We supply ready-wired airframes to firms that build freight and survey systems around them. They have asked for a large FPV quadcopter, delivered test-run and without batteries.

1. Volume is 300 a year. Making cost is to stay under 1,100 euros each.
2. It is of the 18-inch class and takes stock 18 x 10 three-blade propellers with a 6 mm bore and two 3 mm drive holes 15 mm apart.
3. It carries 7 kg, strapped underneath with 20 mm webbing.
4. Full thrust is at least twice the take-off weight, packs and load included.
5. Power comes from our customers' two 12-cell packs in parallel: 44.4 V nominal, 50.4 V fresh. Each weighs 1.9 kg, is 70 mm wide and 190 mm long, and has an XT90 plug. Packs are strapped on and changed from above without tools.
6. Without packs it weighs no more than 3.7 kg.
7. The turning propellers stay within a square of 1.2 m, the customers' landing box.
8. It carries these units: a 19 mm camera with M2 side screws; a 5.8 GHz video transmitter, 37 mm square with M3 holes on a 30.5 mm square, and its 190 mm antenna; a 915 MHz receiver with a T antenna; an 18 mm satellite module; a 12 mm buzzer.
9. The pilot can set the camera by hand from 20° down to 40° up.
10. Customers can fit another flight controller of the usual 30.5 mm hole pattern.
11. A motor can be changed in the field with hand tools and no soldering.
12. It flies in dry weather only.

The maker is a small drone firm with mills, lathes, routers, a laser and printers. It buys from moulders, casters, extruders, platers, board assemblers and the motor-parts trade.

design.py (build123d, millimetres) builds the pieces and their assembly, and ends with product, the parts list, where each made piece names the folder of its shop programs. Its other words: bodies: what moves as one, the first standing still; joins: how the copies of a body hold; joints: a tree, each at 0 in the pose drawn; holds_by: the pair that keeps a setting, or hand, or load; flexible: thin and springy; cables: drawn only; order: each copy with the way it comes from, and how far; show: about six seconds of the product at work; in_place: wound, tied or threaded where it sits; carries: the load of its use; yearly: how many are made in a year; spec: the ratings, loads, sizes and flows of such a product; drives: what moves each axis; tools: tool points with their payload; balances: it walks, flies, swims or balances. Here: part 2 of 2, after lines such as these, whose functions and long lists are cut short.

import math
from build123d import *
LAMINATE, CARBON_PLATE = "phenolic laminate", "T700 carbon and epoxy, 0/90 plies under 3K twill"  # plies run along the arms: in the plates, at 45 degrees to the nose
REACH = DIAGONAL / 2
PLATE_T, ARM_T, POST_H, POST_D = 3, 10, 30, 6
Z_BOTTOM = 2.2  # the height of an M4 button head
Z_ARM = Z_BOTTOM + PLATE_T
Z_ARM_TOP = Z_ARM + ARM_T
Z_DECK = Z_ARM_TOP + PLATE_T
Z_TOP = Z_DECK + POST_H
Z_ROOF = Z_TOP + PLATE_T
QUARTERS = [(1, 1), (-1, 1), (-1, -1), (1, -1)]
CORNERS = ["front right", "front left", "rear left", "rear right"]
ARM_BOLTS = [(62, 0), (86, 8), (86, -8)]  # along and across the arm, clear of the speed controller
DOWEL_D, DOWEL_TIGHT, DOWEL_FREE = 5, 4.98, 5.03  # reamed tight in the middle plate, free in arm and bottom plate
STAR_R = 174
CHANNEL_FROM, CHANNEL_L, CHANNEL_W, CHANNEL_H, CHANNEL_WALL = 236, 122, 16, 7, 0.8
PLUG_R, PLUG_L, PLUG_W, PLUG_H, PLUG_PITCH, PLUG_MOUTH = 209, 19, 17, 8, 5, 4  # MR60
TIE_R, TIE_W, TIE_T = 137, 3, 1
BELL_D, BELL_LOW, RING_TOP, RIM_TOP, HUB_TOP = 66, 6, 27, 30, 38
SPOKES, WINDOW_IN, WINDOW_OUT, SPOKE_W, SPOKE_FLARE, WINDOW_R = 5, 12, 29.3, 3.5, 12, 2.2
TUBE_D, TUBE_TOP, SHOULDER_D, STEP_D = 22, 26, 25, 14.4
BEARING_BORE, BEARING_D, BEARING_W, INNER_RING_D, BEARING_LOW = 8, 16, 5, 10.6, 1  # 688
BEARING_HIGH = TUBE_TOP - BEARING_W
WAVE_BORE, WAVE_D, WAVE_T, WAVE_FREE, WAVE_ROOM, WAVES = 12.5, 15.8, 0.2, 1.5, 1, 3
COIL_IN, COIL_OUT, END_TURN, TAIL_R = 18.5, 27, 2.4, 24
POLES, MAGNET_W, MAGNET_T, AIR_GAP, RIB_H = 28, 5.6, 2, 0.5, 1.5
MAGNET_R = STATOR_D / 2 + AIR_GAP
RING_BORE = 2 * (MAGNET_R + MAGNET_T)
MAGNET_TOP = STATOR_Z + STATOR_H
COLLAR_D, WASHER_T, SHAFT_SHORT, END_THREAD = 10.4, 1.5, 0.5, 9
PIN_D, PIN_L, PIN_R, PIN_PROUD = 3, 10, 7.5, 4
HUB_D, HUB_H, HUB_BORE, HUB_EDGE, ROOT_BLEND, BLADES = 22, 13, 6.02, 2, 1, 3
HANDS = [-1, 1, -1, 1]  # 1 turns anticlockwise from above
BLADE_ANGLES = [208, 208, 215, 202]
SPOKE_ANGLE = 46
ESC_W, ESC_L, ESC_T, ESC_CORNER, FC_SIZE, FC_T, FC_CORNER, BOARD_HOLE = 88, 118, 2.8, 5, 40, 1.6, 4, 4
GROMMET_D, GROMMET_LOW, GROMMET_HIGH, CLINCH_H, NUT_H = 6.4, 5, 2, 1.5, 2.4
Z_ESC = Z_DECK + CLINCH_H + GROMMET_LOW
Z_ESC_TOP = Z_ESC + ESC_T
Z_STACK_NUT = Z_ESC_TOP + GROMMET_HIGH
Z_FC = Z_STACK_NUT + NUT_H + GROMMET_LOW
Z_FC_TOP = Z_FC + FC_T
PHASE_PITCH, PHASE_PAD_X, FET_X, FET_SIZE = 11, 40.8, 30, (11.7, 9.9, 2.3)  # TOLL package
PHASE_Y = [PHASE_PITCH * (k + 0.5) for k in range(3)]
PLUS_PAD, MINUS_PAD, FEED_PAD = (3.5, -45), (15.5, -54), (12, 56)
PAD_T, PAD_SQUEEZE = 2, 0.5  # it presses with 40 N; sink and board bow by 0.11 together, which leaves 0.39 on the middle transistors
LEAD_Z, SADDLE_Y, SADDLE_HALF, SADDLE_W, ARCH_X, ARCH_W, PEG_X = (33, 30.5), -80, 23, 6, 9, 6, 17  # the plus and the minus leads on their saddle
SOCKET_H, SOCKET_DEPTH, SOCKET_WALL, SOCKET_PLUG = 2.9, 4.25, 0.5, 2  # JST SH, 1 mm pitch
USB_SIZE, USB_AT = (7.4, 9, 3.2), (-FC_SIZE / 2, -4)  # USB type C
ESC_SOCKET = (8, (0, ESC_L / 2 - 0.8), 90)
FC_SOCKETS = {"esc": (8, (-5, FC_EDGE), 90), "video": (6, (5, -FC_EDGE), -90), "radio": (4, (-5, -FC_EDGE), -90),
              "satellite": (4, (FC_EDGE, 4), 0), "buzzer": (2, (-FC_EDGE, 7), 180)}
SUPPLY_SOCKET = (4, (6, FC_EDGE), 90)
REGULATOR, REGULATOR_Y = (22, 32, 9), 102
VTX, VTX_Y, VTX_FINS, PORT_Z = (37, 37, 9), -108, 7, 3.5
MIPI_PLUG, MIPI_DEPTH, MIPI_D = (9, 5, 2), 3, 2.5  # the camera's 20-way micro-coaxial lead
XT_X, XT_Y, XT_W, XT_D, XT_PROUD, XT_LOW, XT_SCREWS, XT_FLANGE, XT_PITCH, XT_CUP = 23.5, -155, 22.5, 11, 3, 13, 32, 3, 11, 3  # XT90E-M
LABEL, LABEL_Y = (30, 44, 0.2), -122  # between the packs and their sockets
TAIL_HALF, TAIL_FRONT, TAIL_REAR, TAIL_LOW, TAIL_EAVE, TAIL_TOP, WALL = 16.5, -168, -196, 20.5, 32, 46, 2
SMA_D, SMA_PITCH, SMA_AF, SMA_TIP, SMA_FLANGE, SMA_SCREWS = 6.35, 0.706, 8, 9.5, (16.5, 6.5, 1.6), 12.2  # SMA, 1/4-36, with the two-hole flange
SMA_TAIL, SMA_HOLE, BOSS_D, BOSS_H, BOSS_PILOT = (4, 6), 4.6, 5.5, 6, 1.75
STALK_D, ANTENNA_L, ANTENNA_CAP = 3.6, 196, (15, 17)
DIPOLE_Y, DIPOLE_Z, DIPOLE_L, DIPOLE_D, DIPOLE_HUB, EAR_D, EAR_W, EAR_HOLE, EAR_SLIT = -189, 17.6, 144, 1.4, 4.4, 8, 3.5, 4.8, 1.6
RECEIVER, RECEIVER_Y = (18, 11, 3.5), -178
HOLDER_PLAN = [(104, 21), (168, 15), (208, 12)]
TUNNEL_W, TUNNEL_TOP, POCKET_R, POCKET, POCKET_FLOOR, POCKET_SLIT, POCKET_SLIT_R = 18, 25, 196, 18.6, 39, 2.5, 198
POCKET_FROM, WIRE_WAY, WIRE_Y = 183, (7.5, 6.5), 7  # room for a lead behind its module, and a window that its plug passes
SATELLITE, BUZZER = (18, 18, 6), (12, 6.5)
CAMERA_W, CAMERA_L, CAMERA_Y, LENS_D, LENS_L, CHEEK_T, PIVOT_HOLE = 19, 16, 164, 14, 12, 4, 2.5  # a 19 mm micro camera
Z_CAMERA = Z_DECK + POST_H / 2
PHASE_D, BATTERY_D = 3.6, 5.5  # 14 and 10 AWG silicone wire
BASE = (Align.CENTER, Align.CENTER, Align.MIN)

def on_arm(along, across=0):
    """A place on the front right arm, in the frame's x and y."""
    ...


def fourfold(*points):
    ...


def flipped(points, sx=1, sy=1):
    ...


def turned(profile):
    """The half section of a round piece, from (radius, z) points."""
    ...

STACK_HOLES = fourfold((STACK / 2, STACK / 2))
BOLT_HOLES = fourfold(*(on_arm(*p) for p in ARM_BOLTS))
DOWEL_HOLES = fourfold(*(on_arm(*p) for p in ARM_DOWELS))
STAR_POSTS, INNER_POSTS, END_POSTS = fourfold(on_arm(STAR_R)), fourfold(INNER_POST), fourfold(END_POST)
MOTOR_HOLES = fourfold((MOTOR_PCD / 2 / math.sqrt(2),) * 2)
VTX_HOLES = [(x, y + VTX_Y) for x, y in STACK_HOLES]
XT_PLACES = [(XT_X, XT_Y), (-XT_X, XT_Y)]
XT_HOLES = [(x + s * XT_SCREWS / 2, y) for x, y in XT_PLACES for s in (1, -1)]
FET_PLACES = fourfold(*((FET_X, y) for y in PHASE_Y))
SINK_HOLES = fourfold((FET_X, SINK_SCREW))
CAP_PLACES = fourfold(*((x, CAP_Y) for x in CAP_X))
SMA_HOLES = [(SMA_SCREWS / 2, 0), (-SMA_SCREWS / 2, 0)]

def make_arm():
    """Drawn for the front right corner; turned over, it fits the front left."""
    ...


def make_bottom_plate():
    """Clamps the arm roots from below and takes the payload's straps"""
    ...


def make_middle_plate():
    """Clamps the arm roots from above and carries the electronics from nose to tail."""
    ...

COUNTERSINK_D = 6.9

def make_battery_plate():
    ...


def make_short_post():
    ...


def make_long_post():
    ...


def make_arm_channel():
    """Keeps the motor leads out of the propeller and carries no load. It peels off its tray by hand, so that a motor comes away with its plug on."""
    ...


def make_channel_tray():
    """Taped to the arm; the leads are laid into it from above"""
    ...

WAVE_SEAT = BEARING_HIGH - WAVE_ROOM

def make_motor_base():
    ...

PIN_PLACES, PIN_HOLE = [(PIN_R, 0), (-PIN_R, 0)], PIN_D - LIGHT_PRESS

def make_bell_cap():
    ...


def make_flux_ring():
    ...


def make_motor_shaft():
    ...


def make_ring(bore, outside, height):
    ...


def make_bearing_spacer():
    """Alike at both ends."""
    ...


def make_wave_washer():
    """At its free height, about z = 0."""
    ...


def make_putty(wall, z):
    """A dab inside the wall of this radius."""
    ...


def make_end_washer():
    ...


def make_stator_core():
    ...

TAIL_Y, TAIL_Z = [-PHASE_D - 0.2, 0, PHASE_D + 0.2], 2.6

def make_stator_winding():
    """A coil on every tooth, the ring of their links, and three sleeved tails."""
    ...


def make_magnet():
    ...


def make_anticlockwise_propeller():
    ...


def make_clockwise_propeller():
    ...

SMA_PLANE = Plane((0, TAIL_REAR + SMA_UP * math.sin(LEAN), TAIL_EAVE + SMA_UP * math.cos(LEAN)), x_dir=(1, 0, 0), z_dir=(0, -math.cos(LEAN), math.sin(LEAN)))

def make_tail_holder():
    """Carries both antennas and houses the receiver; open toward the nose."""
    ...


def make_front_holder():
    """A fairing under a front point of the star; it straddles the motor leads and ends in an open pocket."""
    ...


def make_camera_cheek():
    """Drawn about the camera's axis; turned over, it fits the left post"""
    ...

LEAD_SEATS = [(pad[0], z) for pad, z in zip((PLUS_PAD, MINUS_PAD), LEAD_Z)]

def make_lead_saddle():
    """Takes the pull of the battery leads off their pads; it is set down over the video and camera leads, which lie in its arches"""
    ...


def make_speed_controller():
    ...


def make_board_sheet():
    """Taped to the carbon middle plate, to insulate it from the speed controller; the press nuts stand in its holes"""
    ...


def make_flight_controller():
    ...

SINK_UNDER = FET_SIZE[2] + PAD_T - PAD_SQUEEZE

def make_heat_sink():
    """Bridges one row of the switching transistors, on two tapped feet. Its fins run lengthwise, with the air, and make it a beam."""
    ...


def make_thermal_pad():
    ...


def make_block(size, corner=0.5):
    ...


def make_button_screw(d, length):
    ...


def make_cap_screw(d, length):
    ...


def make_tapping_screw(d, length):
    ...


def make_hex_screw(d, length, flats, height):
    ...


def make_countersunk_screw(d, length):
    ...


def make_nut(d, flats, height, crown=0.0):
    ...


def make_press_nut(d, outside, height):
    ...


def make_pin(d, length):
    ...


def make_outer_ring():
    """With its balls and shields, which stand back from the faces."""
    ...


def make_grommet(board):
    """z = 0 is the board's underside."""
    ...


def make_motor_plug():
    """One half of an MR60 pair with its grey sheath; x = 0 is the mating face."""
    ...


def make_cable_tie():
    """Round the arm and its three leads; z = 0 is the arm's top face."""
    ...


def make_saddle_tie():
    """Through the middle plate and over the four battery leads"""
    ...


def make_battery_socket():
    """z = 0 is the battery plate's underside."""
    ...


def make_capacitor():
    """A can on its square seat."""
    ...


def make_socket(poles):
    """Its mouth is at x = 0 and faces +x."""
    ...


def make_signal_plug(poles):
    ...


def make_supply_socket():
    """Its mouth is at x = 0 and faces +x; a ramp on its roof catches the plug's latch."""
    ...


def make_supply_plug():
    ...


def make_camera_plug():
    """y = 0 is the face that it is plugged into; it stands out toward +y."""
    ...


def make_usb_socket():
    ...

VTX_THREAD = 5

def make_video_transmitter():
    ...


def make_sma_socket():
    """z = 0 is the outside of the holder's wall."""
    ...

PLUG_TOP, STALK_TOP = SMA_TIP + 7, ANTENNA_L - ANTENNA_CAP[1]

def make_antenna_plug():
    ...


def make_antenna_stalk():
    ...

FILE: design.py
def make_antenna_cap():
    r = ANTENNA_CAP[0] / 2
    with BuildPart() as cap:
        revolve(turned([(0, STALK_TOP), (3, STALK_TOP), (r, STALK_TOP + 3), (r, ANTENNA_L), (0, ANTENNA_L)]), Axis.Z)
        fillet(cap.edges().filter_by(GeomType.CIRCLE).group_by(Axis.Z)[-1], 2)
    return cap.part


def make_dipole():
    half = [(DIPOLE_HUB / 2, TAIL_HALF), (DIPOLE_D / 2, TAIL_HALF), (DIPOLE_D / 2, DIPOLE_L / 2 - 11), (1.1, DIPOLE_L / 2 - 11), (1.1, DIPOLE_L / 2), (0, DIPOLE_L / 2)]
    with BuildPart() as dipole:
        revolve(turned(half + flipped(half[::-1], sy=-1)), Axis.Z)
    return dipole.part


def make_buzzer():
    with BuildPart() as buzzer:
        Cylinder(BUZZER[0] / 2, BUZZER[1], align=BASE)
        with Locations((0, 0, BUZZER[1])):
            Hole(1, 2)
    return buzzer.part


CAMERA_THREAD = 5


def make_camera():
    """Looks along +y; x is its tilt axis."""
    with BuildPart() as camera:
        Box(CAMERA_W, CAMERA_L, CAMERA_W)
        fillet(camera.edges().filter_by(Axis.Y), 2)
        with BuildSketch(Plane.XZ.offset(-CAMERA_L / 2)):
            Circle(LENS_D / 2)
        extrude(amount=-LENS_L)
        with BuildSketch(Plane.XZ.offset(-CAMERA_L / 2 - LENS_L)):
            Circle(LENS_D / 2 - 1.5)
        extrude(amount=1, mode=Mode.SUBTRACT)
        for side in (1, -1):
            with Locations(Plane((side * CAMERA_W / 2, 0, 0), z_dir=(side, 0, 0))):
                Hole(1, CAMERA_THREAD)
        with Locations((0, -CAMERA_L / 2)):  # its socket
            Box(MIPI_PLUG[0], 2 * MIPI_DEPTH, MIPI_PLUG[2], mode=Mode.SUBTRACT)
    return camera.part


# ---------------------------------------------------------------- Places
HEADINGS = [math.degrees(math.atan2(y, x)) for x, y in fourfold(on_arm(1))]
ARMS = [Rot(0, 0, heading) for heading in HEADINGS]
AXES = fourfold(on_arm(REACH))
STATORS = [arm * Pos(REACH, 0, Z_ARM_TOP) for arm in ARMS]
ROTORS = [Pos(x, y, Z_ARM_TOP) * Rot(0, 0, angle) for (x, y), angle in zip(AXES, BLADE_ANGLES)]
UP = Rot(180, 0, 0)  # a screw that goes in from below
CAMERA = Pos(0, CAMERA_Y, Z_CAMERA)
SUPPLY = Pos(*SUPPLY_SOCKET[1], Z_FC_TOP) * Rot(0, 0, SUPPLY_SOCKET[2])
Z_UNIT = Z_DECK + PORT_Z
MIPI_PORTS = [Pos(-ARCH_X, VTX_Y + VTX[1] / 2, Z_UNIT), CAMERA * Pos(0, -CAMERA_L / 2) * Rot(0, 0, 180)]
SOCKETS = [(ESC_SOCKET, Z_ESC_TOP), *((socket, Z_FC_TOP) for socket in FC_SOCKETS.values())]


def sockets(poles):
    return [Pos(*at, z) * Rot(0, 0, way) for (n, at, way), z in SOCKETS if n == poles]


def placed(shape, points, z, turn=Location()):
    return [Pos(x, y, z) * turn * shape for x, y in points]


if __name__ == "__main__":
    arm, channel, short_post, long_post = make_arm(), make_arm_channel(), make_short_post(), make_long_post()
    base, cap, ring, shaft, spacer, end_washer = make_motor_base(), make_bell_cap(), make_flux_ring(), make_motor_shaft(), make_bearing_spacer(), make_end_washer()
    core, winding, magnet, pin = make_stator_core(), make_stator_winding(), make_magnet(), make_pin(PIN_D, PIN_L)
    tray, wave_washer, camera_plug = make_channel_tray(), make_wave_washer(), make_camera_plug()
    cap_putty, ring_putty = make_putty(MAGNET_R, MAGNET_TOP + 1), make_putty(RING_BORE / 2, BELL_LOW + 1)
    outer_ring, inner_ring = make_outer_ring(), make_ring(BEARING_BORE, INNER_RING_D, BEARING_W)
    anticlockwise, clockwise = make_anticlockwise_propeller(), make_clockwise_propeller()
    prop_washer, prop_nut = make_ring(6.4, 12, 1.6), make_nut(6, 10, 5.2, 1.8)
    motor_screw, end_screw = make_button_screw(4, 16), make_button_screw(4, 8)
    holder, cheek, sink, pad, fet = make_front_holder(), make_camera_cheek(), make_heat_sink(), make_thermal_pad(), make_block(FET_SIZE, 0.2)
    motor_plug, tie, capacitor, camera_screw, post_screw = make_motor_plug(), make_cable_tie(), make_capacitor(), make_cap_screw(2, 8), make_button_screw(3, 8)
    assembly = Compound(children=[
        Pos(0, 0, Z_DECK - PLATE_T) * make_middle_plate(),  # Middle plate-1
        Pos(0, 0, Z_BOTTOM) * make_bottom_plate(),  # Bottom plate-1
        Pos(0, 0, Z_TOP) * make_battery_plate(),  # Battery plate-1
        *[at * (Pos(0, 0, Z_ARM_TOP) * UP if k % 2 else Pos(0, 0, Z_ARM)) * arm for k, at in enumerate(ARMS)],  # Arm
        *[at * Pos(CHANNEL_FROM, 0, Z_ARM_TOP) * channel for at in ARMS],  # Arm channel
        *[at * Pos(CHANNEL_FROM, 0, Z_ARM_TOP) * tray for at in ARMS],  # Channel tray
        *placed(make_pin(DOWEL_D, Z_DECK - Z_BOTTOM), DOWEL_HOLES, Z_BOTTOM),  # Arm dowel
        *placed(make_press_nut(4, 7.9, 2), BOLT_HOLES, Z_DECK),  # Arm press nut
        *placed(make_button_screw(4, 20), BOLT_HOLES, Z_BOTTOM, UP),  # Arm bolt
        *placed(long_post, STAR_POSTS, Z_ARM_TOP),  # Long post
        *placed(short_post, INNER_POSTS + END_POSTS, Z_DECK),  # Short post
        *placed(make_button_screw(3, 16), STAR_POSTS, Z_ARM, UP),  # Long post screw
        *placed(post_screw, INNER_POSTS + END_POSTS, Z_ARM_TOP, UP),  # Short post screw
        *placed(post_screw, STAR_POSTS + END_POSTS, Z_ROOF),  # Plate screw
        *placed(make_countersunk_screw(3, 8), INNER_POSTS, Z_ROOF - (COUNTERSINK_D - 2.24 * 3) / 2),  # Flush screw
        *[at * base for at in STATORS],  # Motor base
        *[at * Pos(x, y, -ARM_T) * UP * motor_screw for at in STATORS for x, y in MOTOR_HOLES],  # Motor screw
        *[at * core for at in STATORS],  # Stator core
        *[at * winding for at in STATORS],  # Stator winding
        *[at * Pos(0, 0, z) * outer_ring for at in STATORS for z in (BEARING_LOW, BEARING_HIGH)],  # Bearing outer ring
        *[at * Pos(0, 0, z) * inner_ring for at in ROTORS for z in (BEARING_LOW, BEARING_HIGH)],  # Bearing inner ring
        *[at * Pos(0, 0, BEARING_LOW + BEARING_W) * spacer for at in ROTORS],  # Bearing spacer
        *[at * Pos(0, 0, WAVE_SEAT + WAVE_ROOM / 2) * wave_washer for at in STATORS],  # Wave washer
        *[at * shaft for at in ROTORS],  # Motor shaft
        *[at * Pos(0, 0, BEARING_LOW - WASHER_T) * end_washer for at in ROTORS],  # End washer
        *[at * Pos(0, 0, BEARING_LOW - WASHER_T) * UP * end_screw for at in ROTORS],  # End screw
        *[at * cap for at in ROTORS],  # Bell cap
        *[at * ring for at in ROTORS],  # Flux ring
        *[at * Rot(0, 0, 360 / POLES * k) * magnet for at in ROTORS for k in range(POLES)],  # Magnet
        *[at * Rot(0, 0, SPOKE_ANGLE + 180 / SPOKES) * cap_putty for at in ROTORS],  # Cap putty
        *[at * Rot(0, 0, SPOKE_ANGLE + 180 / SPOKES + 180) * ring_putty for at in ROTORS],  # Ring putty
        *[at * Pos(x, y, HUB_TOP + PIN_PROUD - PIN_L) * pin for at in ROTORS for x, y in PIN_PLACES],  # Drive pin
        *[at * Pos(0, 0, HUB_TOP) * clockwise for at in ROTORS[0::2]],  # Clockwise propeller
        *[at * Pos(0, 0, HUB_TOP) * anticlockwise for at in ROTORS[1::2]],  # Anticlockwise propeller
        *[at * Pos(0, 0, HUB_TOP + HUB_H) * prop_washer for at in ROTORS],  # Propeller washer
        *[at * Pos(0, 0, HUB_TOP + HUB_H + 1.6) * prop_nut for at in ROTORS],  # Propeller nut
        *[at * Pos(PLUG_R, 0, Z_ARM_TOP) * motor_plug for at in ARMS],  # Motor plug
        *[at * Pos(PLUG_R, 0, Z_ARM_TOP) * Rot(0, 0, 180) * motor_plug for at in ARMS],  # Motor socket
        *[at * Pos(TIE_R, 0, Z_ARM_TOP) * Rot(0, 0, 90) * tie for at in ARMS],  # Cable tie
        *placed(make_press_nut(3, 6.3, CLINCH_H), STACK_HOLES, Z_DECK),  # Stack press nut
        *placed(make_hex_screw(3, 30, 5.5, 2), STACK_HOLES, Z_ARM_TOP, UP),  # Stack screw
        Pos(0, 0, Z_DECK) * make_board_sheet(),  # Board sheet-1
        Pos(0, 0, Z_ESC) * make_speed_controller(),  # Speed controller-1
        *placed(make_grommet(ESC_T), STACK_HOLES, Z_ESC),  # Lower grommet
        *placed(fet, FET_PLACES, Z_ESC_TOP),  # Transistor
        *placed(pad, [(FET_X, 0), (-FET_X, 0)], Z_ESC_TOP + SINK_UNDER - PAD_T),  # Thermal pad
        *placed(sink, [(FET_X, 0), (-FET_X, 0)], Z_ESC_TOP),  # Heat sink
        *placed(make_cap_screw(2, 6), SINK_HOLES, Z_ESC, UP),  # Sink screw
        Pos(0, SADDLE_Y) * make_lead_saddle(),  # Lead saddle-1
        Pos(0, SADDLE_Y) * make_saddle_tie(),  # Saddle tie-1
        *placed(capacitor, CAP_PLACES, Z_ESC_TOP),  # Capacitor
        *placed(make_nut(3, 5.5, NUT_H), STACK_HOLES, Z_STACK_NUT),  # Stack nut
        Pos(0, 0, Z_FC) * make_flight_controller(),  # Flight controller-1
        *placed(make_grommet(FC_T), STACK_HOLES, Z_FC),  # Upper grommet
        *placed(make_nut(3, 5.5, NUT_H, 1.6), STACK_HOLES, Z_FC_TOP + GROMMET_HIGH),  # Stack locknut
        *[at * make_socket(8) for at in sockets(8)],  # Eight pole socket
        *[at * make_socket(6) for at in sockets(6)],  # Six pole socket
        *[at * make_socket(4) for at in sockets(4)],  # Four pole socket
        *[at * make_socket(2) for at in sockets(2)],  # Two pole socket
        *[at * make_signal_plug(8) for at in sockets(8)],  # Eight pole plug
        *[at * make_signal_plug(6) for at in sockets(6)],  # Six pole plug
        *[at * make_signal_plug(4) for at in sockets(4)],  # Four pole plug
        *[at * make_signal_plug(2) for at in sockets(2)],  # Two pole plug
        SUPPLY * make_supply_socket(),  # Supply socket-1
        SUPPLY * make_supply_plug(),  # Supply plug-1
        *[at * camera_plug for at in MIPI_PORTS],  # Camera plug
        Pos(*USB_AT, Z_FC_TOP) * make_usb_socket(),  # USB socket-1
        Pos(0, REGULATOR_Y, Z_DECK) * make_block(REGULATOR, 2),  # Regulator-1
        Pos(0, VTX_Y, Z_DECK) * make_video_transmitter(),  # Video transmitter-1
        *placed(make_button_screw(3, 6), VTX_HOLES, Z_ARM_TOP, UP),  # Transmitter screw
        *placed(make_battery_socket(), XT_PLACES, Z_TOP),  # Battery socket
        *placed(make_button_screw(2.5, 6), XT_HOLES, Z_ROOF),  # Socket screw
        Pos(0, LABEL_Y, Z_ROOF) * make_block(LABEL, 2),  # Pack label-1
        make_tail_holder(),  # Tail holder-1
        Pos(0, RECEIVER_Y, TAIL_LOW + WALL) * make_block(RECEIVER),  # Receiver-1
        Pos(0, DIPOLE_Y, DIPOLE_Z) * Rot(0, 90, 0) * make_dipole(),  # T antenna-1
        SMA_PLANE.location * make_sma_socket(),  # SMA socket-1
        *[SMA_PLANE.location * screw for screw in placed(make_tapping_screw(2.2, 6.5), SMA_HOLES, SMA_FLANGE[2])],  # Flange screw
        SMA_PLANE.location * make_antenna_plug(),  # Antenna plug-1
        SMA_PLANE.location * make_antenna_stalk(),  # Antenna stalk-1
        SMA_PLANE.location * make_antenna_cap(),  # Antenna cap-1
        *[at * holder for at in ARMS[:2]],  # Front holder
        ARMS[0] * Pos(POCKET_R, 0, POCKET_FLOOR) * make_block(SATELLITE, 1),  # Satellite module-1
        ARMS[1] * Pos(POCKET_R, 0, POCKET_FLOOR) * make_buzzer(),  # Buzzer-1
        *[CAMERA * Rot(0, turn, 0) * cheek for turn in (0, 180)],  # Camera cheek
        CAMERA * make_camera(),  # Camera-1
        *[CAMERA * Rot(0, turn, 0) * Pos(0, 0, CAMERA_W / 2 + CHEEK_T) * camera_screw for turn in (90, -90)],  # Camera screw
    ])


# ---------------------------------------------------------------- Wiring
RED, SIGNAL_D, CORE_PITCH = "#d8322c rubber", 0.8, 1


def tangents(points, start, end):
    p = [Vector(*q) for q in points]
    ways = [Vector(*start), *((b - a).normalized() + (c - b).normalized() for a, b, c in zip(p, p[1:], p[2:])), Vector(*end)]
    return [(q, way.normalized()) for q, way in zip(p, ways)]


def cable(d, finish, stations, last_body="frame"):
    bodies = ["frame"] * (len(stations) - 1) + [last_body]
    return {"d": d, "finish": finish, "through": [[body, [round(v, 2) for v in q], [round(v, 3) for v in way]] for body, (q, way) in zip(bodies, stations)]}


def lead(d, finish, points, start, end):
    """A wire through the points, leaving along start and arriving along end."""
    return cable(d, finish, tangents(points, start, end))


def ribbon(cores, points, start, end, red=1):
    """Thin wires side by side: supply, ground and signals."""
    stations, side = [], Vector(*start).cross(Vector(0, 0, 1))
    for q, way in tangents(points, start, end):
        side = (side - way * side.dot(way)).normalized()
        stations.append((q, way, side * CORE_PITCH))
    return [cable(SIGNAL_D, RED if k < red else "black rubber", [(q + step * ((cores - 1) / 2 - k), way) for q, way, step in stations]) for k in range(cores)]


def phase_leads(sx, sy):
    """Three leads from the speed controller to the socket on the arm, and three from its plug to the stator."""
    def at(along, across, z):
        x, y = on_arm(along, across)
        return sx * x, sy * y, Z_ARM_TOP + z

    outward = (sx * on_arm(1)[0], sy * on_arm(1)[1], 0)
    r, pad_z, leads = PHASE_D / 2 + 0.1, Z_ESC_TOP + PHASE_D / 2, []
    past_post = [(-POST_D / 2 - r - 0.3, r), (POST_D / 2 + r + 0.6, 3 * r), (POST_D / 2 + r + 0.3, r)]
    for k, (pad_y, across, (aside, high)) in enumerate(zip(PHASE_Y, TAIL_Y, past_post)):
        mouth = (k - 1) * PLUG_PITCH
        leads.append(lead(PHASE_D, "black rubber", [
            (sx * PHASE_PAD_X, sy * pad_y, pad_z), (sx * (57 - 4 * k), sy * (pad_y + 20 - 4 * k), pad_z), at(ARM_BOLTS[1][0], across, 9.5), at(TIE_R - 10, across, r + 0.3),
            at(TIE_R + 4, across, r), at(STAR_R - 16, 0.4 * aside + 0.6 * across, 0.9 * high + 0.1 * r), at(STAR_R, aside, high),
            at(STAR_R + 12, 0.2 * aside + 0.8 * mouth, 0.6 * high + 0.2 * PLUG_H), at(PLUG_R - PLUG_L + PLUG_MOUTH, mouth, PLUG_H / 2)], (sx, sy / 2, 0), outward))
        leads.append(lead(PHASE_D, "black rubber", [
            at(PLUG_R + PLUG_L - PLUG_MOUTH, mouth, PLUG_H / 2), *(at(CHANNEL_FROM + along, across, TAIL_Z) for along in (4, 20, CHANNEL_L)),
            at(REACH - TAIL_R, across, TAIL_Z)], outward, outward))
    return leads


def battery_lead(side, minus, start, loop):
    """From a socket's solder cup, in a loop for slack, over the saddle to its pad. The points are for the right side."""
    (x, z), pad = LEAD_SEATS[minus], (PLUS_PAD, MINUS_PAD)[minus]
    cup = (XT_X + side * (minus - 0.5) * XT_PITCH, XT_Y, Z_TOP - XT_LOW - XT_CUP)
    points = [cup, *loop, (x, SADDLE_Y - 4, z), (x, SADDLE_Y + 4, z), (*pad, Z_ESC_TOP + BATTERY_D / 2)]
    return lead(BATTERY_D, "black rubber" if minus else RED, [(side * x, y, z) for x, y, z in points], (side * start[0], *start[1:]), (0, 1, 0))


def plug_end(socket, z):
    _, (x, y), way = socket
    out = Vector(1, 0, 0).rotate(Axis.Z, way)
    return tuple(Vector(x, y, z + SOCKET_H / 2) + out * SOCKET_PLUG), tuple(out)


def signal_lead(socket, points, end, spare=0, red=1):
    at, way = plug_end(socket, Z_FC_TOP)
    return ribbon(socket[0] - spare, [at, *points], way, end, red)


def camera_lead():
    """From the transmitter, under the saddle and over both boards, with slack for the camera's tilt."""
    first, last = (tuple((port * Pos(0, MIPI_PLUG[1] - MIPI_DEPTH)).position) for port in MIPI_PORTS)
    way = [(-ARCH_X, y, z) for y, z in ((SADDLE_Y + 3, Z_UNIT), (-58, 32), (-28, 45), (0, 46), (35, 46), (80, 42))]
    return cable(MIPI_D, "black rubber", tangents([first, *way, (-2, 125, Z_CAMERA + 2), last], (0, 1, 0), (0, 1, 0)), "camera")


def holder_lead(name, sx, *inside):
    """From the flight controller, through a front holder's hollow and wire way, to these places in its pocket."""
    way = [(along, WIRE_Y) for along in (HOLDER_PLAN[0][0], HOLDER_PLAN[1][0], POCKET_R - POCKET / 2)]
    points = [(sx * x, y, POCKET_FLOOR + 3) for x, y in [(42, 23), *(on_arm(*p) for p in [*way, *inside])]]
    return signal_lead(FC_SOCKETS[name], points, (sx * on_arm(1)[0], on_arm(1)[1], 0))


# Rails: 44.4 V (50.4 V fresh), 164 A peak, from two 12-cell packs in parallel (not fitted; their plugs are anti-spark), by 10 AWG leads to the speed controller.
#   The packs fly as a pair, charged to within 0.5 V of each other: both sockets are live once either is plugged in.
#   Each socket has its own shunt on the speed controller, which eases all four motors back together from 85 A in either, so that neither passes 90 A.
#   A 2 A fuse on the board guards the thin feed to the regulator and the gate supply, both 100 V parts behind two 51 V clamp diodes; the motors' rail has none, as on any such aircraft.
#   12 V, 0.9 A, from the regulator to the flight controller by a latched plug with two 1 A contacts a pole, and on to the video transmitter.
#   5 V (4.6 V behind its diode), 0.3 A, and 3.3 V, 0.15 A, are made on the flight controller; 12 V for the gates and 3.3 V on the speed controller.
# Each motor: 50 A peak from one bridge of the speed controller, which draws 41 A from the rail for it, by three 14 AWG leads and an MR60 pair; the idle phase tells its position.
#   Its processor reads the rail and the speed, and holds the motor's voltage within 3.8 V of its back-EMF at rest, rising evenly to 13.7 V at 6250 rpm.
#   That is 50 A on any charge and in any throttle step, with 0.076 ohm between two leads, 23 uH a phase and 15 degrees of timing advance.
#   A rotor that doesn't turn is cut off after 0.3 s.
# Speed controller: four throttle signals, current, voltage and telemetry on the eight-wire lead; low voltage or high current sounds the buzzer.
# Receiver and satellite module: 5 V and one serial port each, on four poles. Video transmitter: 12 V and a serial port, on six poles, two of them spare.
# Camera: supplies, four MIPI lanes, clock and I2C on its own plugged lead from the transmitter. Buzzer: a switched 5 V output.
# Stop: the radio's arming switch and the failsafe cut all four drives; pulling the packs isolates them.
CABLES = [
    *(wire for sx, sy in QUARTERS for wire in phase_leads(sx, sy)),
    battery_lead(1, False, (0.6, -0.6, -0.5), [(37, -160, 23), (51, -147, 23), (47, -128, 34), (12, -106, 36), (5, -96, 34)]),
    battery_lead(1, True, (0.7, -0.4, -0.3), [(53, -160, 28), (66, -147, 24.5), (62, -125, 24), (26, -104, 30), (18, -95, 30.5)]),
    battery_lead(-1, False, (0.6, -0.4, -0.6), [(38, -158, 25), (48, -148, 28), (43, -130, 35), (12, -106, 36), (5, -96, 34)]),
    battery_lead(-1, True, (0.6, 0.3, -0.7), [(29, -147, 23), (45, -138, 21), (47, -120, 24), (26, -104, 30), (18, -95, 30.5)]),
    *signal_lead(FC_SOCKETS["esc"], [(-2, 50, Z_FC_TOP + 2), (0, ESC_L / 2 + 4, Z_FC_TOP + 1), (0, ESC_L / 2 + 9, Z_FC - 3), plug_end(ESC_SOCKET, Z_ESC_TOP)[0]], (0, -1, 0)),
    *signal_lead(SUPPLY_SOCKET, [(7.5, 58, Z_FC), (5, REGULATOR_Y - REGULATOR[1] / 2, Z_UNIT + 2)], (0, 1, 0), red=2),
    *(lead(1.6, finish, [(side * FEED_PAD[0], FEED_PAD[1], Z_ESC_TOP + 0.8), (side * 12, 70, Z_ESC_TOP - 2), (side * 8, REGULATOR_Y - REGULATOR[1] / 2, Z_UNIT - 1)], (0, 1, 0), (0, 1, 0))
      for side, finish in ((1, RED), (-1, "black rubber"))),
    *signal_lead(FC_SOCKETS["video"], [(ARCH_X, -42, Z_FC), (ARCH_X, -59, 31), (ARCH_X, SADDLE_Y + 4, Z_UNIT), (ARCH_X, VTX_Y + VTX[1] / 2, Z_UNIT)], (0, -1, 0), spare=2),
    *signal_lead(FC_SOCKETS["radio"], [(-4, -70, 41), (-4, -105, 42), (-5, -135, 38), (-5, RECEIVER_Y + RECEIVER[1] / 2, TAIL_LOW + WALL + 2)], (0, -1, 0)),
    *holder_lead("satellite", 1),
    *holder_lead("buzzer", -1, (POCKET_R - 2, BUZZER[0] / 2)),
    lead(1.8, "black rubber", [(0, VTX_Y - VTX[1] / 2, Z_UNIT), (0, -160, 26), tuple(SMA_PLANE.from_local_coords((0, 0, -SMA_TAIL[1])))], (0, -1, 0), tuple(SMA_PLANE.z_dir)),
    lead(1.1, "black rubber", [(0, DIPOLE_Y, DIPOLE_Z + DIPOLE_HUB / 2), (0, RECEIVER_Y - RECEIVER[1] / 2, TAIL_LOW + WALL + 2.5)], (0, 0, 1), (0, 1, 0)),
    camera_lead(),
]


# ---------------------------------------------------------------- Product
def copies(name, count, group=0):
    return [f"{name}-{group * count + k + 1}" for k in range(count)]


def thread(d, pitch, start, end, male=False):
    return {"male": male, "d": d, "pitch": pitch, "from": list(start), "to": list(end)}


def put(names, way=(0, 0, 1), travel=60):
    return {"put": [names] if isinstance(names, str) else names, "from": list(way), "travel": travel}


def propeller(k):
    return f"{'Anticlockwise' if HANDS[k] > 0 else 'Clockwise'} propeller-{k // 2 + 1}"


def rotor_body(k):
    single = ["Motor shaft", "Bell cap", "Flux ring", "Bearing spacer", "End washer", "End screw", "Cap putty", "Ring putty", "Propeller washer", "Propeller nut"]
    return [*(f"{name}-{k + 1}" for name in single), propeller(k), *copies("Magnet", POLES, k), *copies("Drive pin", 2, k), *copies("Bearing inner ring", 2, k)]


def corner_joins(k):
    n = k + 1
    seated = [[f"Flux ring-{n}", f"Bell cap-{n}"], [f"Bearing outer ring-{2 * k + 1}", f"Motor base-{n}"],
              *([name, f"Bell cap-{n}"] for name in copies("Drive pin", 2, k))]
    return [[f"Stator core-{n}", f"Motor base-{n}", "glue"], [f"Motor shaft-{n}", f"Bell cap-{n}", "press"],
            *([*pair, how] for pair in seated for how in ("press", "glue")),  # a light press centres each; retaining compound holds it when the motor is hot
            *([name, f"Flux ring-{n}", "glue"] for name in copies("Magnet", POLES, k)),
            [f"Cap putty-{n}", f"Bell cap-{n}", "glue"], [f"Ring putty-{n}", f"Flux ring-{n}", "glue"],
            *([f"Arm channel-{n}", f"Channel tray-{n}", how] for how in ("snap", "clamp")), [f"Cable tie-{n}", f"Arm-{n}", "tie"]]


def thread_locks():
    """Every machine screw, with the thread that it is locked in."""
    posts = copies("Long post", 4) + copies("Short post", 8)
    return [*zip(copies("Long post screw", 4) + copies("Short post screw", 8), posts), *zip(copies("Plate screw", 4) + copies("Flush screw", 4) + copies("Plate screw", 4, 1), posts),
            *zip(copies("Arm bolt", 12), copies("Arm press nut", 12)), *zip(copies("Stack screw", 4), copies("Stack press nut", 4)), *zip(copies("End screw", 4), copies("Motor shaft", 4)),
            *((screw, f"Motor base-{k + 1}") for k in range(4) for screw in copies("Motor screw", 4, k)),
            *((screw, f"Battery socket-{k + 1}") for k in range(2) for screw in copies("Socket screw", 2, k)),
            *zip(copies("Sink screw", 4), (f"Heat sink-{1 if sx > 0 else 2}" for sx, _ in QUARTERS)),
            *((screw, "Video transmitter-1") for screw in copies("Transmitter screw", 4)), *((screw, "Camera-1") for screw in copies("Camera screw", 2))]


def motor_steps(k):
    """The rotor is balanced, and the motor closed and run with its plug on, before it goes on the arm."""
    n = k + 1
    lower, upper = ([f"Bearing outer ring-{m}", f"Bearing inner ring-{m}"] for m in (2 * k + 1, 2 * k + 2))
    return [{"group": f"rotor {n}", "steps": [{"put": [f"Bell cap-{n}"]}, put(copies("Drive pin", 2, k)), put(f"Motor shaft-{n}", DOWN), put(f"Flux ring-{n}", DOWN),
                                              put(copies("Magnet", POLES, k), DOWN), put([f"Cap putty-{n}", f"Ring putty-{n}"], DOWN)]},
            {"group": f"motor {n}", "steps": [{"put": [f"Motor base-{n}"]}, put(lower, DOWN), put(f"Bearing spacer-{n}"), put(f"Wave washer-{n}"), put(upper),
                                              put([f"Stator core-{n}", f"Stator winding-{n}"]), put(f"@rotor {n}"), put(f"End washer-{n}", DOWN), put(f"End screw-{n}", DOWN)]},
            put(f"@motor {n}"), put(copies("Motor screw", 4, k), DOWN)]


def plug_steps(name, poles):
    return [put(f"{name} pole plug-{k + 1}", tuple(Plane(at).x_dir), 8) for k, at in enumerate(sockets(poles))]


DOWN, ALONG_ANTENNA = (0, 0, -1), tuple(SMA_PLANE.z_dir)
POLE_NAMES = {"Eight": 8, "Six": 6, "Four": 4, "Two": 2}
FC_PARTS = ["Eight pole socket-2", "Six pole socket-1", *copies("Four pole socket", 2), "Two pole socket-1", "Supply socket-1", "USB socket-1"]
CARBON, BLACK, ANODISED = "#303034 plastic", "#262628 plastic", "#2e2e32 anodised"
MOTOR_KIT, MOTOR_PAIR, STALK = "frameless outrunner motor 5815, 24 slots, 28 poles, 200 rpm/V, 44 V 2000 W", "MR60 connector pair, 60 A peak", "5.8 GHz antenna, SMA, 190 mm"
# Estimates for one rotor. Full throttle, held at the current limit from 44.4 to 50.4 V: 6250 rpm, 2.4 N m, 50 A, 80 N. Hover at 14 kg: 4100 rpm, 1 N m, 22 A.
RATED, PEAK, RPM, THRUST = 1.2, 2.4, 6250, 80
BATTERY_KG, PAYLOAD_KG = 3.8, 7

product = {
    "name": "18-inch FPV quadcopter",
    "yearly": 300,
    "pieces": {
        "Middle plate": {"folder": "middle_plate", "material": CARBON_PLATE, "finish": CARBON},
        "Bottom plate": {"folder": "bottom_plate", "material": CARBON_PLATE, "finish": CARBON},
        "Battery plate": {"folder": "battery_plate", "material": LAMINATE, "finish": "#3c3c40 plastic"},
        "Arm": {"folder": "arm", "material": CARBON_PLATE, "finish": CARBON},
        "Arm channel": {"folder": "arm_channel", "material": "PVC", "finish": BLACK, "flexible": True},
        "Channel tray": {"folder": "channel_tray", "material": "PVC", "finish": BLACK},
        "Long post": {"folder": "long_post", "material": "aluminium 7075-T6", "finish": "#55555a anodised"},
        "Short post": {"folder": "short_post", "material": "aluminium 7075-T6", "finish": "aluminium"},
        "Motor base": {"folder": "motor_base", "material": "aluminium 7075-T6", "finish": ANODISED},
        "Bell cap": {"folder": "bell_cap", "material": "aluminium 7075-T6", "finish": ANODISED},

        "Flux ring": {"folder": "flux_ring", "material": "mild steel S235", "finish": "#38383c paint"},
        "Motor shaft": {"folder": "motor_shaft", "material": "alloy steel 42CrMo4", "finish": "zinc steel"},
        "Bearing spacer": {"folder": "bearing_spacer", "material": "aluminium 7075-T6", "finish": "aluminium"},
        "End washer": {"folder": "end_washer", "material": "stainless steel 303", "finish": "stainless steel"},
        "Tail holder": {"folder": "tail_holder", "material": "PA12", "finish": "#3a3a3e plastic"},
        "Front holder": {"folder": "front_holder", "material": "PA12", "finish": BLACK},
        "Camera cheek": {"folder": "camera_cheek", "material": "PA12", "finish": BLACK},
        "Lead saddle": {"folder": "lead_saddle", "material": "PA12", "finish": BLACK},
        "Board sheet": {"folder": "board_sheet", "material": "FR4", "finish": "#c8b878 plastic"},
        "Pack label": {"bought": "printed vinyl label 30 x 44, self-adhesive: pull both packs before plugging in new ones; measure those first, within 0.5 V",
                       "material": "PVC", "finish": "#f2c84b plastic", "grams": 0.4},
        "Speed controller": {"folder": "speed_controller", "material": "FR4", "finish": "black plastic"},
        "Flight controller": {"folder": "flight_controller", "material": "FR4", "finish": "black plastic"},
        "Heat sink": {"folder": "heat_sink", "material": "aluminium 6061-T6", "finish": ANODISED},
        "Thermal pad": {"folder": "thermal_pad", "material": "silicone", "finish": "#8fa3b8 rubber"},
        "Stator core": {"bought": MOTOR_KIT, "material": "electrical steel M270-35A", "finish": "#3c4a34 paint", "grams": 168},
        "Stator winding": {"bought": MOTOR_KIT, "material": "copper", "finish": "copper", "grams": 52},
        "Magnet": {"bought": MOTOR_KIT, "material": "neodymium", "finish": "nickel", "grams": 1.25},
        **{f"{hand} propeller": {"bought": f"three-blade propeller 18 x 10, {hand.lower()}, balanced to G6.3, 6 mm bore", "material": "PA6-GF30", "finish": "#404046 plastic", "grams": 77}
           for hand in ("Clockwise", "Anticlockwise")},
        **{f"{place} putty": {"bought": "two-part epoxy balancing putty", "material": "bakelite", "finish": "#3a6ec8 plastic", "grams": 0.03} for place in ("Cap", "Ring")},
        "Wave washer": {"bought": "bearing preload wave washer 12.5 x 15.8 x 0.2, 1.5 high, 20 N at 1.0", "material": "spring steel", "finish": "blackened steel", "grams": 0.1, "flexible": True},
        "Bearing outer ring": {"bought": "BEARING 688"},
        "Bearing inner ring": {"bought": "BEARING 688"},
        "Drive pin": {"bought": "ISO2338 3x10"},
        "Arm dowel": {"bought": "ISO2338 5x16"},
        "Arm press nut": {"bought": "CLINCH M4"},
        "Stack press nut": {"bought": "CLINCH M3"},
        "Arm bolt": {"bought": "ISO7380 M4x20"},
        "Motor screw": {"bought": "ISO7380 M4x16"},
        "End screw": {"bought": "ISO7380 M4x8"},
        "Stack screw": {"bought": "ISO4017 M3x30"},
        "Long post screw": {"bought": "ISO7380 M3x16"},
        "Short post screw": {"bought": "ISO7380 M3x8"},
        "Plate screw": {"bought": "ISO7380 M3x8", "finish": "stainless steel"},
        "Flush screw": {"bought": "ISO10642 M3x8", "finish": "blackened steel"},
        "Transmitter screw": {"bought": "ISO7380 M3x6"},
        "Socket screw": {"bought": "ISO7380 M2.5x6", "finish": "stainless steel"},
        "Sink screw": {"bought": "ISO4762 M2x6"},
        "Flange screw": {"bought": "TAPPING 2.2x6.5"},
        "Camera screw": {"bought": "ISO4762 M2x8"},
        "Stack nut": {"bought": "ISO4032 M3"},
        "Stack locknut": {"bought": "ISO10511 M3"},
        "Propeller washer": {"bought": "ISO7089 M6", "finish": "blackened steel"},
        "Propeller nut": {"bought": "ISO7040 M6"},
        "Lower grommet": {"bought": "M3 damping grommet for a 2.8 mm board", "material": "silicone", "finish": "#a01820 rubber", "grams": 0.2},
        "Upper grommet": {"bought": "M3 damping grommet for a 1.6 mm board", "material": "silicone", "finish": "#a01820 rubber", "grams": 0.2},
        "Motor plug": {"bought": MOTOR_PAIR, "material": "PA6", "finish": "#9a9aa2 plastic", "grams": 4},
        "Motor socket": {"bought": MOTOR_PAIR, "material": "PA6", "finish": "#9a9aa2 plastic", "grams": 4},
        "Cable tie": {"bought": "cable tie 3 x 100", "material": "PA6", "finish": BLACK, "grams": 0.3, "flexible": True},
        "Saddle tie": {"bought": "cable tie 3 x 200", "material": "PA6", "finish": BLACK, "grams": 0.5, "flexible": True},
        "Transistor": {"bought": "MOSFET IPT015N10N5, 100 V 300 A, 4 W", "material": "bakelite", "finish": "black plastic", "grams": 0.8},
        "Capacitor": {"bought": "hybrid polymer capacitor 180 uF 63 V, 5.5 A ripple at 100 kHz, 10 x 16.5", "material": "aluminium", "finish": "aluminium", "grams": 2},
        **{f"{name} pole {half}": {"bought": f"JST SH {half}, {poles} poles", "material": "PA6", "finish": "#eee8d8 plastic", "grams": 0.2}
           for name, poles in POLE_NAMES.items() for half in ("socket", "plug")},
        **{f"Supply {half}": {"bought": f"JST GH latching {half}, 4 poles", "material": "PA6", "finish": "#eee8d8 plastic", "grams": 0.3} for half in ("socket", "plug")},
        "Camera plug": {"bought": "micro-coaxial plug, 20 poles, on a 260 mm MIPI camera lead", "material": "stainless steel 304", "finish": "stainless steel", "grams": 0.2},
        "USB socket": {"bought": "USB type C socket, 16 pins", "material": "stainless steel 304", "finish": "stainless steel", "grams": 1},
        "Regulator": {"bought": "step-down regulator module, 100 V in, 12 V 3 A", "material": "aluminium", "finish": ANODISED, "grams": 14},
        "Video transmitter": {"bought": "digital video transmitter 5.8 GHz, 12 V 8 W, in a finned case", "material": "aluminium", "finish": "#55555a paint", "grams": 28,
                              "threads": [thread(3, 0.5, (x, y, 0), (x, y, VTX_THREAD)) for x, y in STACK_HOLES]},
        "Battery socket": {"bought": "XT90E-M panel connector, 90 A", "material": "PA6", "finish": "#f2c84b plastic", "grams": 11,
                           "threads": [thread(2.5, 0.45, (x, 0, 0), (x, 0, -XT_FLANGE)) for x in (XT_SCREWS / 2, -XT_SCREWS / 2)]},
        "Receiver": {"bought": "915 MHz receiver module, 5 V 0.5 W", "material": "FR4", "finish": "black plastic", "grams": 1.5},
        "T antenna": {"bought": "915 MHz T antenna", "material": "PVC", "finish": "#3a3a3e plastic", "grams": 4},
        "SMA socket": {"bought": "SMA socket with two-hole flange", "material": "brass", "finish": "brass", "grams": 3,
                       "threads": [thread(SMA_D, SMA_PITCH, (0, 0, SMA_FLANGE[2]), (0, 0, SMA_TIP), male=True)]},
        "Antenna plug": {"bought": STALK, "material": "brass", "finish": "nickel", "grams": 3, "threads": [thread(SMA_D, SMA_PITCH, (0, 0, SMA_TIP - 4.5), (0, 0, SMA_TIP))]},
        "Antenna stalk": {"bought": STALK, "material": "PVC", "finish": "#55555a plastic", "grams": 7},
        "Antenna cap": {"bought": STALK, "material": "PC", "finish": "#c4c6d0 plastic", "grams": 3},
        "Satellite module": {"bought": "satellite receiver module 18 x 18, 5 V 0.2 W", "material": "FR4", "finish": "black plastic", "grams": 7},
        "Buzzer": {"bought": "buzzer 12 mm, 5 V 0.15 W", "material": "ABS", "finish": "black plastic", "grams": 1.5},
        "Camera": {"bought": "digital FPV camera 19 mm, MIPI, 1 W", "material": "aluminium", "finish": "black plastic", "grams": 9,
                   "threads": [thread(2, 0.4, (s * CAMERA_W / 2, 0, 0), (s * (CAMERA_W / 2 - CAMERA_THREAD), 0, 0)) for s in (1, -1)]},
    },
    "bodies": {"frame": ["Middle plate-1"], **{f"{corner} rotor": rotor_body(k) for k, corner in enumerate(CORNERS)}, "camera": ["Camera-1", "Camera plug-2", *copies("Camera screw", 2)]},
    "joins": [
        *(join for k in range(4) for join in corner_joins(k)),
        *([nut, "Middle plate-1", "press"] for nut in copies("Arm press nut", 12) + copies("Stack press nut", 4)),
        *([dowel, "Middle plate-1", how] for dowel in copies("Arm dowel", 8) for how in ("press", "glue")),
        *([part, "Speed controller-1", "solder"] for part in [*copies("Transistor", 12), *copies("Capacitor", 8), "Eight pole socket-1"]),
        *([part, "Flight controller-1", "solder"] for part in FC_PARTS),
        # The plugs hold by small bumps and come out by hand
        *([f"{name} pole plug-{k + 1}", f"{name} pole socket-{k + 1}", "press"] for name, poles in POLE_NAMES.items() for k in range(len(sockets(poles)))),
        ["Camera plug-1", "Video transmitter-1", "press"], ["Camera plug-2", "Camera-1", "press"],
        ["Supply plug-1", "Supply socket-1", "snap"],
        *([f"Front holder-{n}", f"Long post-{n}", "press"] for n in (1, 2)),
        *([f"Camera cheek-{n}", f"Short post-{n + 4}", "press"] for n in (1, 2)),
        *(["Tail holder-1", f"Short post-{n}", "press"] for n in (7, 8)),
        ["Saddle tie-1", "Middle plate-1", "tie"], ["Saddle tie-1", "Lead saddle-1", "tie"], ["T antenna-1", "Tail holder-1", "glue"],
        *([f"Thermal pad-{n}", f"Heat sink-{n}", "glue"] for n in (1, 2)),
        *([f"Channel tray-{n}", f"Arm-{n}", "glue"] for n in (1, 2, 3, 4)),
        *([f"Motor socket-{n}", f"Arm-{n}", "glue"] for n in (1, 2, 3, 4)),  # the inner half; the motor's half lies in the open and pulls off outward
        ["Board sheet-1", "Middle plate-1", "glue"], ["Pack label-1", "Battery plate-1", "glue"],
        ["Regulator-1", "Middle plate-1", "glue"], ["Receiver-1", "Tail holder-1", "glue"], ["Satellite module-1", "Front holder-1", "glue"], ["Buzzer-1", "Front holder-2", "glue"],
        *([screw, thread_in, "glue"] for screw, thread_in in thread_locks()),
    ],
    "joints": [
        *({"name": corner, "type": "hinge", "on": "frame", "moves": f"{corner} rotor", "at": [x, y, Z_ARM_TOP + TUBE_TOP / 2], "axis": [0, 0, hand]}
          for corner, (x, y), hand in zip(CORNERS, AXES, HANDS)),
        {"name": "camera tilt", "type": "hinge", "on": "frame", "moves": "camera", "at": [0, CAMERA_Y, Z_CAMERA], "axis": [1, 0, 0], "range": [-23, 49], "holds_by": ["Camera cheek-1", "Camera-1"]},
    ],
    "drives": [{"joint": corner, "by": [f"Stator core-{k + 1}", f"Magnet-{k * POLES + 1}"], "rated": RATED, "peak": PEAK, "speed": RPM * 6, "brake": False} for k, corner in enumerate(CORNERS)],
    "tools": [{"on": "Bottom plate-1", "at": [0, 0, Z_BOTTOM], "payload_kg": PAYLOAD_KG}],
    "balances": True,
    "cables": CABLES,
    "order": [
        {"put": ["Middle plate-1"]}, put(copies("Arm press nut", 12) + copies("Stack press nut", 4)), put(copies("Arm dowel", 8), DOWN), put(copies("Stack screw", 4), DOWN),
        put(copies("Short post", 8)), put(copies("Short post screw", 8), DOWN),
        *(put(name, DOWN) for name in copies("Arm", 4)), put("Bottom plate-1", DOWN), put(copies("Arm bolt", 12), DOWN),
        put(copies("Long post", 4)), put(copies("Long post screw", 4), DOWN), put(copies("Channel tray", 4)),
        *(step for k in range(4) for step in motor_steps(k)),
        put("Board sheet-1"), put(["Regulator-1", "Video transmitter-1"]), put(copies("Transmitter screw", 4), DOWN), put("Camera plug-1", (0, 1, 0), 8), put("Lead saddle-1"),
        # All leads are soldered to the speed controller on the bench, with the battery and motor sockets at their ends
        {"group": "speed controller", "steps": [
            {"put": ["Speed controller-1"]}, put([*copies("Transistor", 12), *copies("Capacitor", 8), "Eight pole socket-1"]), put(copies("Thermal pad", 2)),
            put(copies("Heat sink", 2)), put(copies("Sink screw", 4), DOWN), put(copies("Lower grommet", 4))]},
        put("@speed controller"), {"put": ["Saddle tie-1"], "in_place": "tied"}, put(copies("Stack nut", 4)),
        *(put([f"Motor plug-{n}", f"Motor socket-{n}"]) for n in (1, 2, 3, 4)), put(copies("Arm channel", 4)), {"put": copies("Cable tie", 4), "in_place": "tied"},
        {"group": "flight controller", "steps": [{"put": ["Flight controller-1"]}, put(FC_PARTS), put(copies("Upper grommet", 4))]},
        put("@flight controller"), put(copies("Stack locknut", 4)),
        {"group": "tail", "steps": [
            {"put": ["Tail holder-1"]}, put("SMA socket-1", ALONG_ANTENNA, 20), put(copies("Flange screw", 2), ALONG_ANTENNA, 20),
            put("Receiver-1", (0, 1, 0), 30), put("T antenna-1", (1, 0, 0), 100)]},
        put("@tail"),
        *({"group": f"front holder {n}", "steps": [{"put": [f"Front holder-{n}"]}, put(unit)]} for n, unit in ((1, "Satellite module-1"), (2, "Buzzer-1"))),
        put("@front holder 1"), put("@front holder 2"),
        put(copies("Camera cheek", 2)), put("Camera-1"), put("Camera screw-1", (1, 0, 0), 30), put("Camera screw-2", (-1, 0, 0), 30), put("Camera plug-2", (0, -1, 0), 8),
        *(step for name, poles in POLE_NAMES.items() for step in plug_steps(name, poles)), put("Supply plug-1", (0, 1, 0), 8),
        put("Battery plate-1"), put(copies("Plate screw", 8) + copies("Flush screw", 4)), put("Pack label-1"),
        # The battery sockets swing in from the side on their leads and are screwed from above; with those screws out, the plate lifts free
        *({"put": [f"Battery socket-{n}"], "path": [[0, 0, -PLATE_T - XT_PROUD - 1], [side * 50, 0, 0]]} for n, side in ((1, 1), (2, -1))), put(copies("Socket screw", 4)),
        put(["Antenna plug-1", "Antenna stalk-1", "Antenna cap-1"], ALONG_ANTENNA, 30),
        put([propeller(k) for k in range(4)]), put(copies("Propeller washer", 4)), put(copies("Propeller nut", 4)),
    ],
    "show": [{"move": {"camera tilt": 25}, "seconds": 1},
             {"move": {corner: 360 for corner in CORNERS}, "seconds": 1.5, "steady": True},
             {"move": {corner: 2880 for corner in CORNERS}, "seconds": 3.5, "steady": True}],
    "carries": [{"on": [plate], "newtons": round(kg * 9.81)} for plate, kg in (("Battery plate-1", BATTERY_KG), ("Bottom plate-1", PAYLOAD_KG))],
    "spec": {"grams": 3570,
             "volts": 44.4,
             "loads": [{"on": f"Motor base-{k + 1}", "newtons": THRUST, "way": [0, 0, 1]} for k in range(4)]},
}
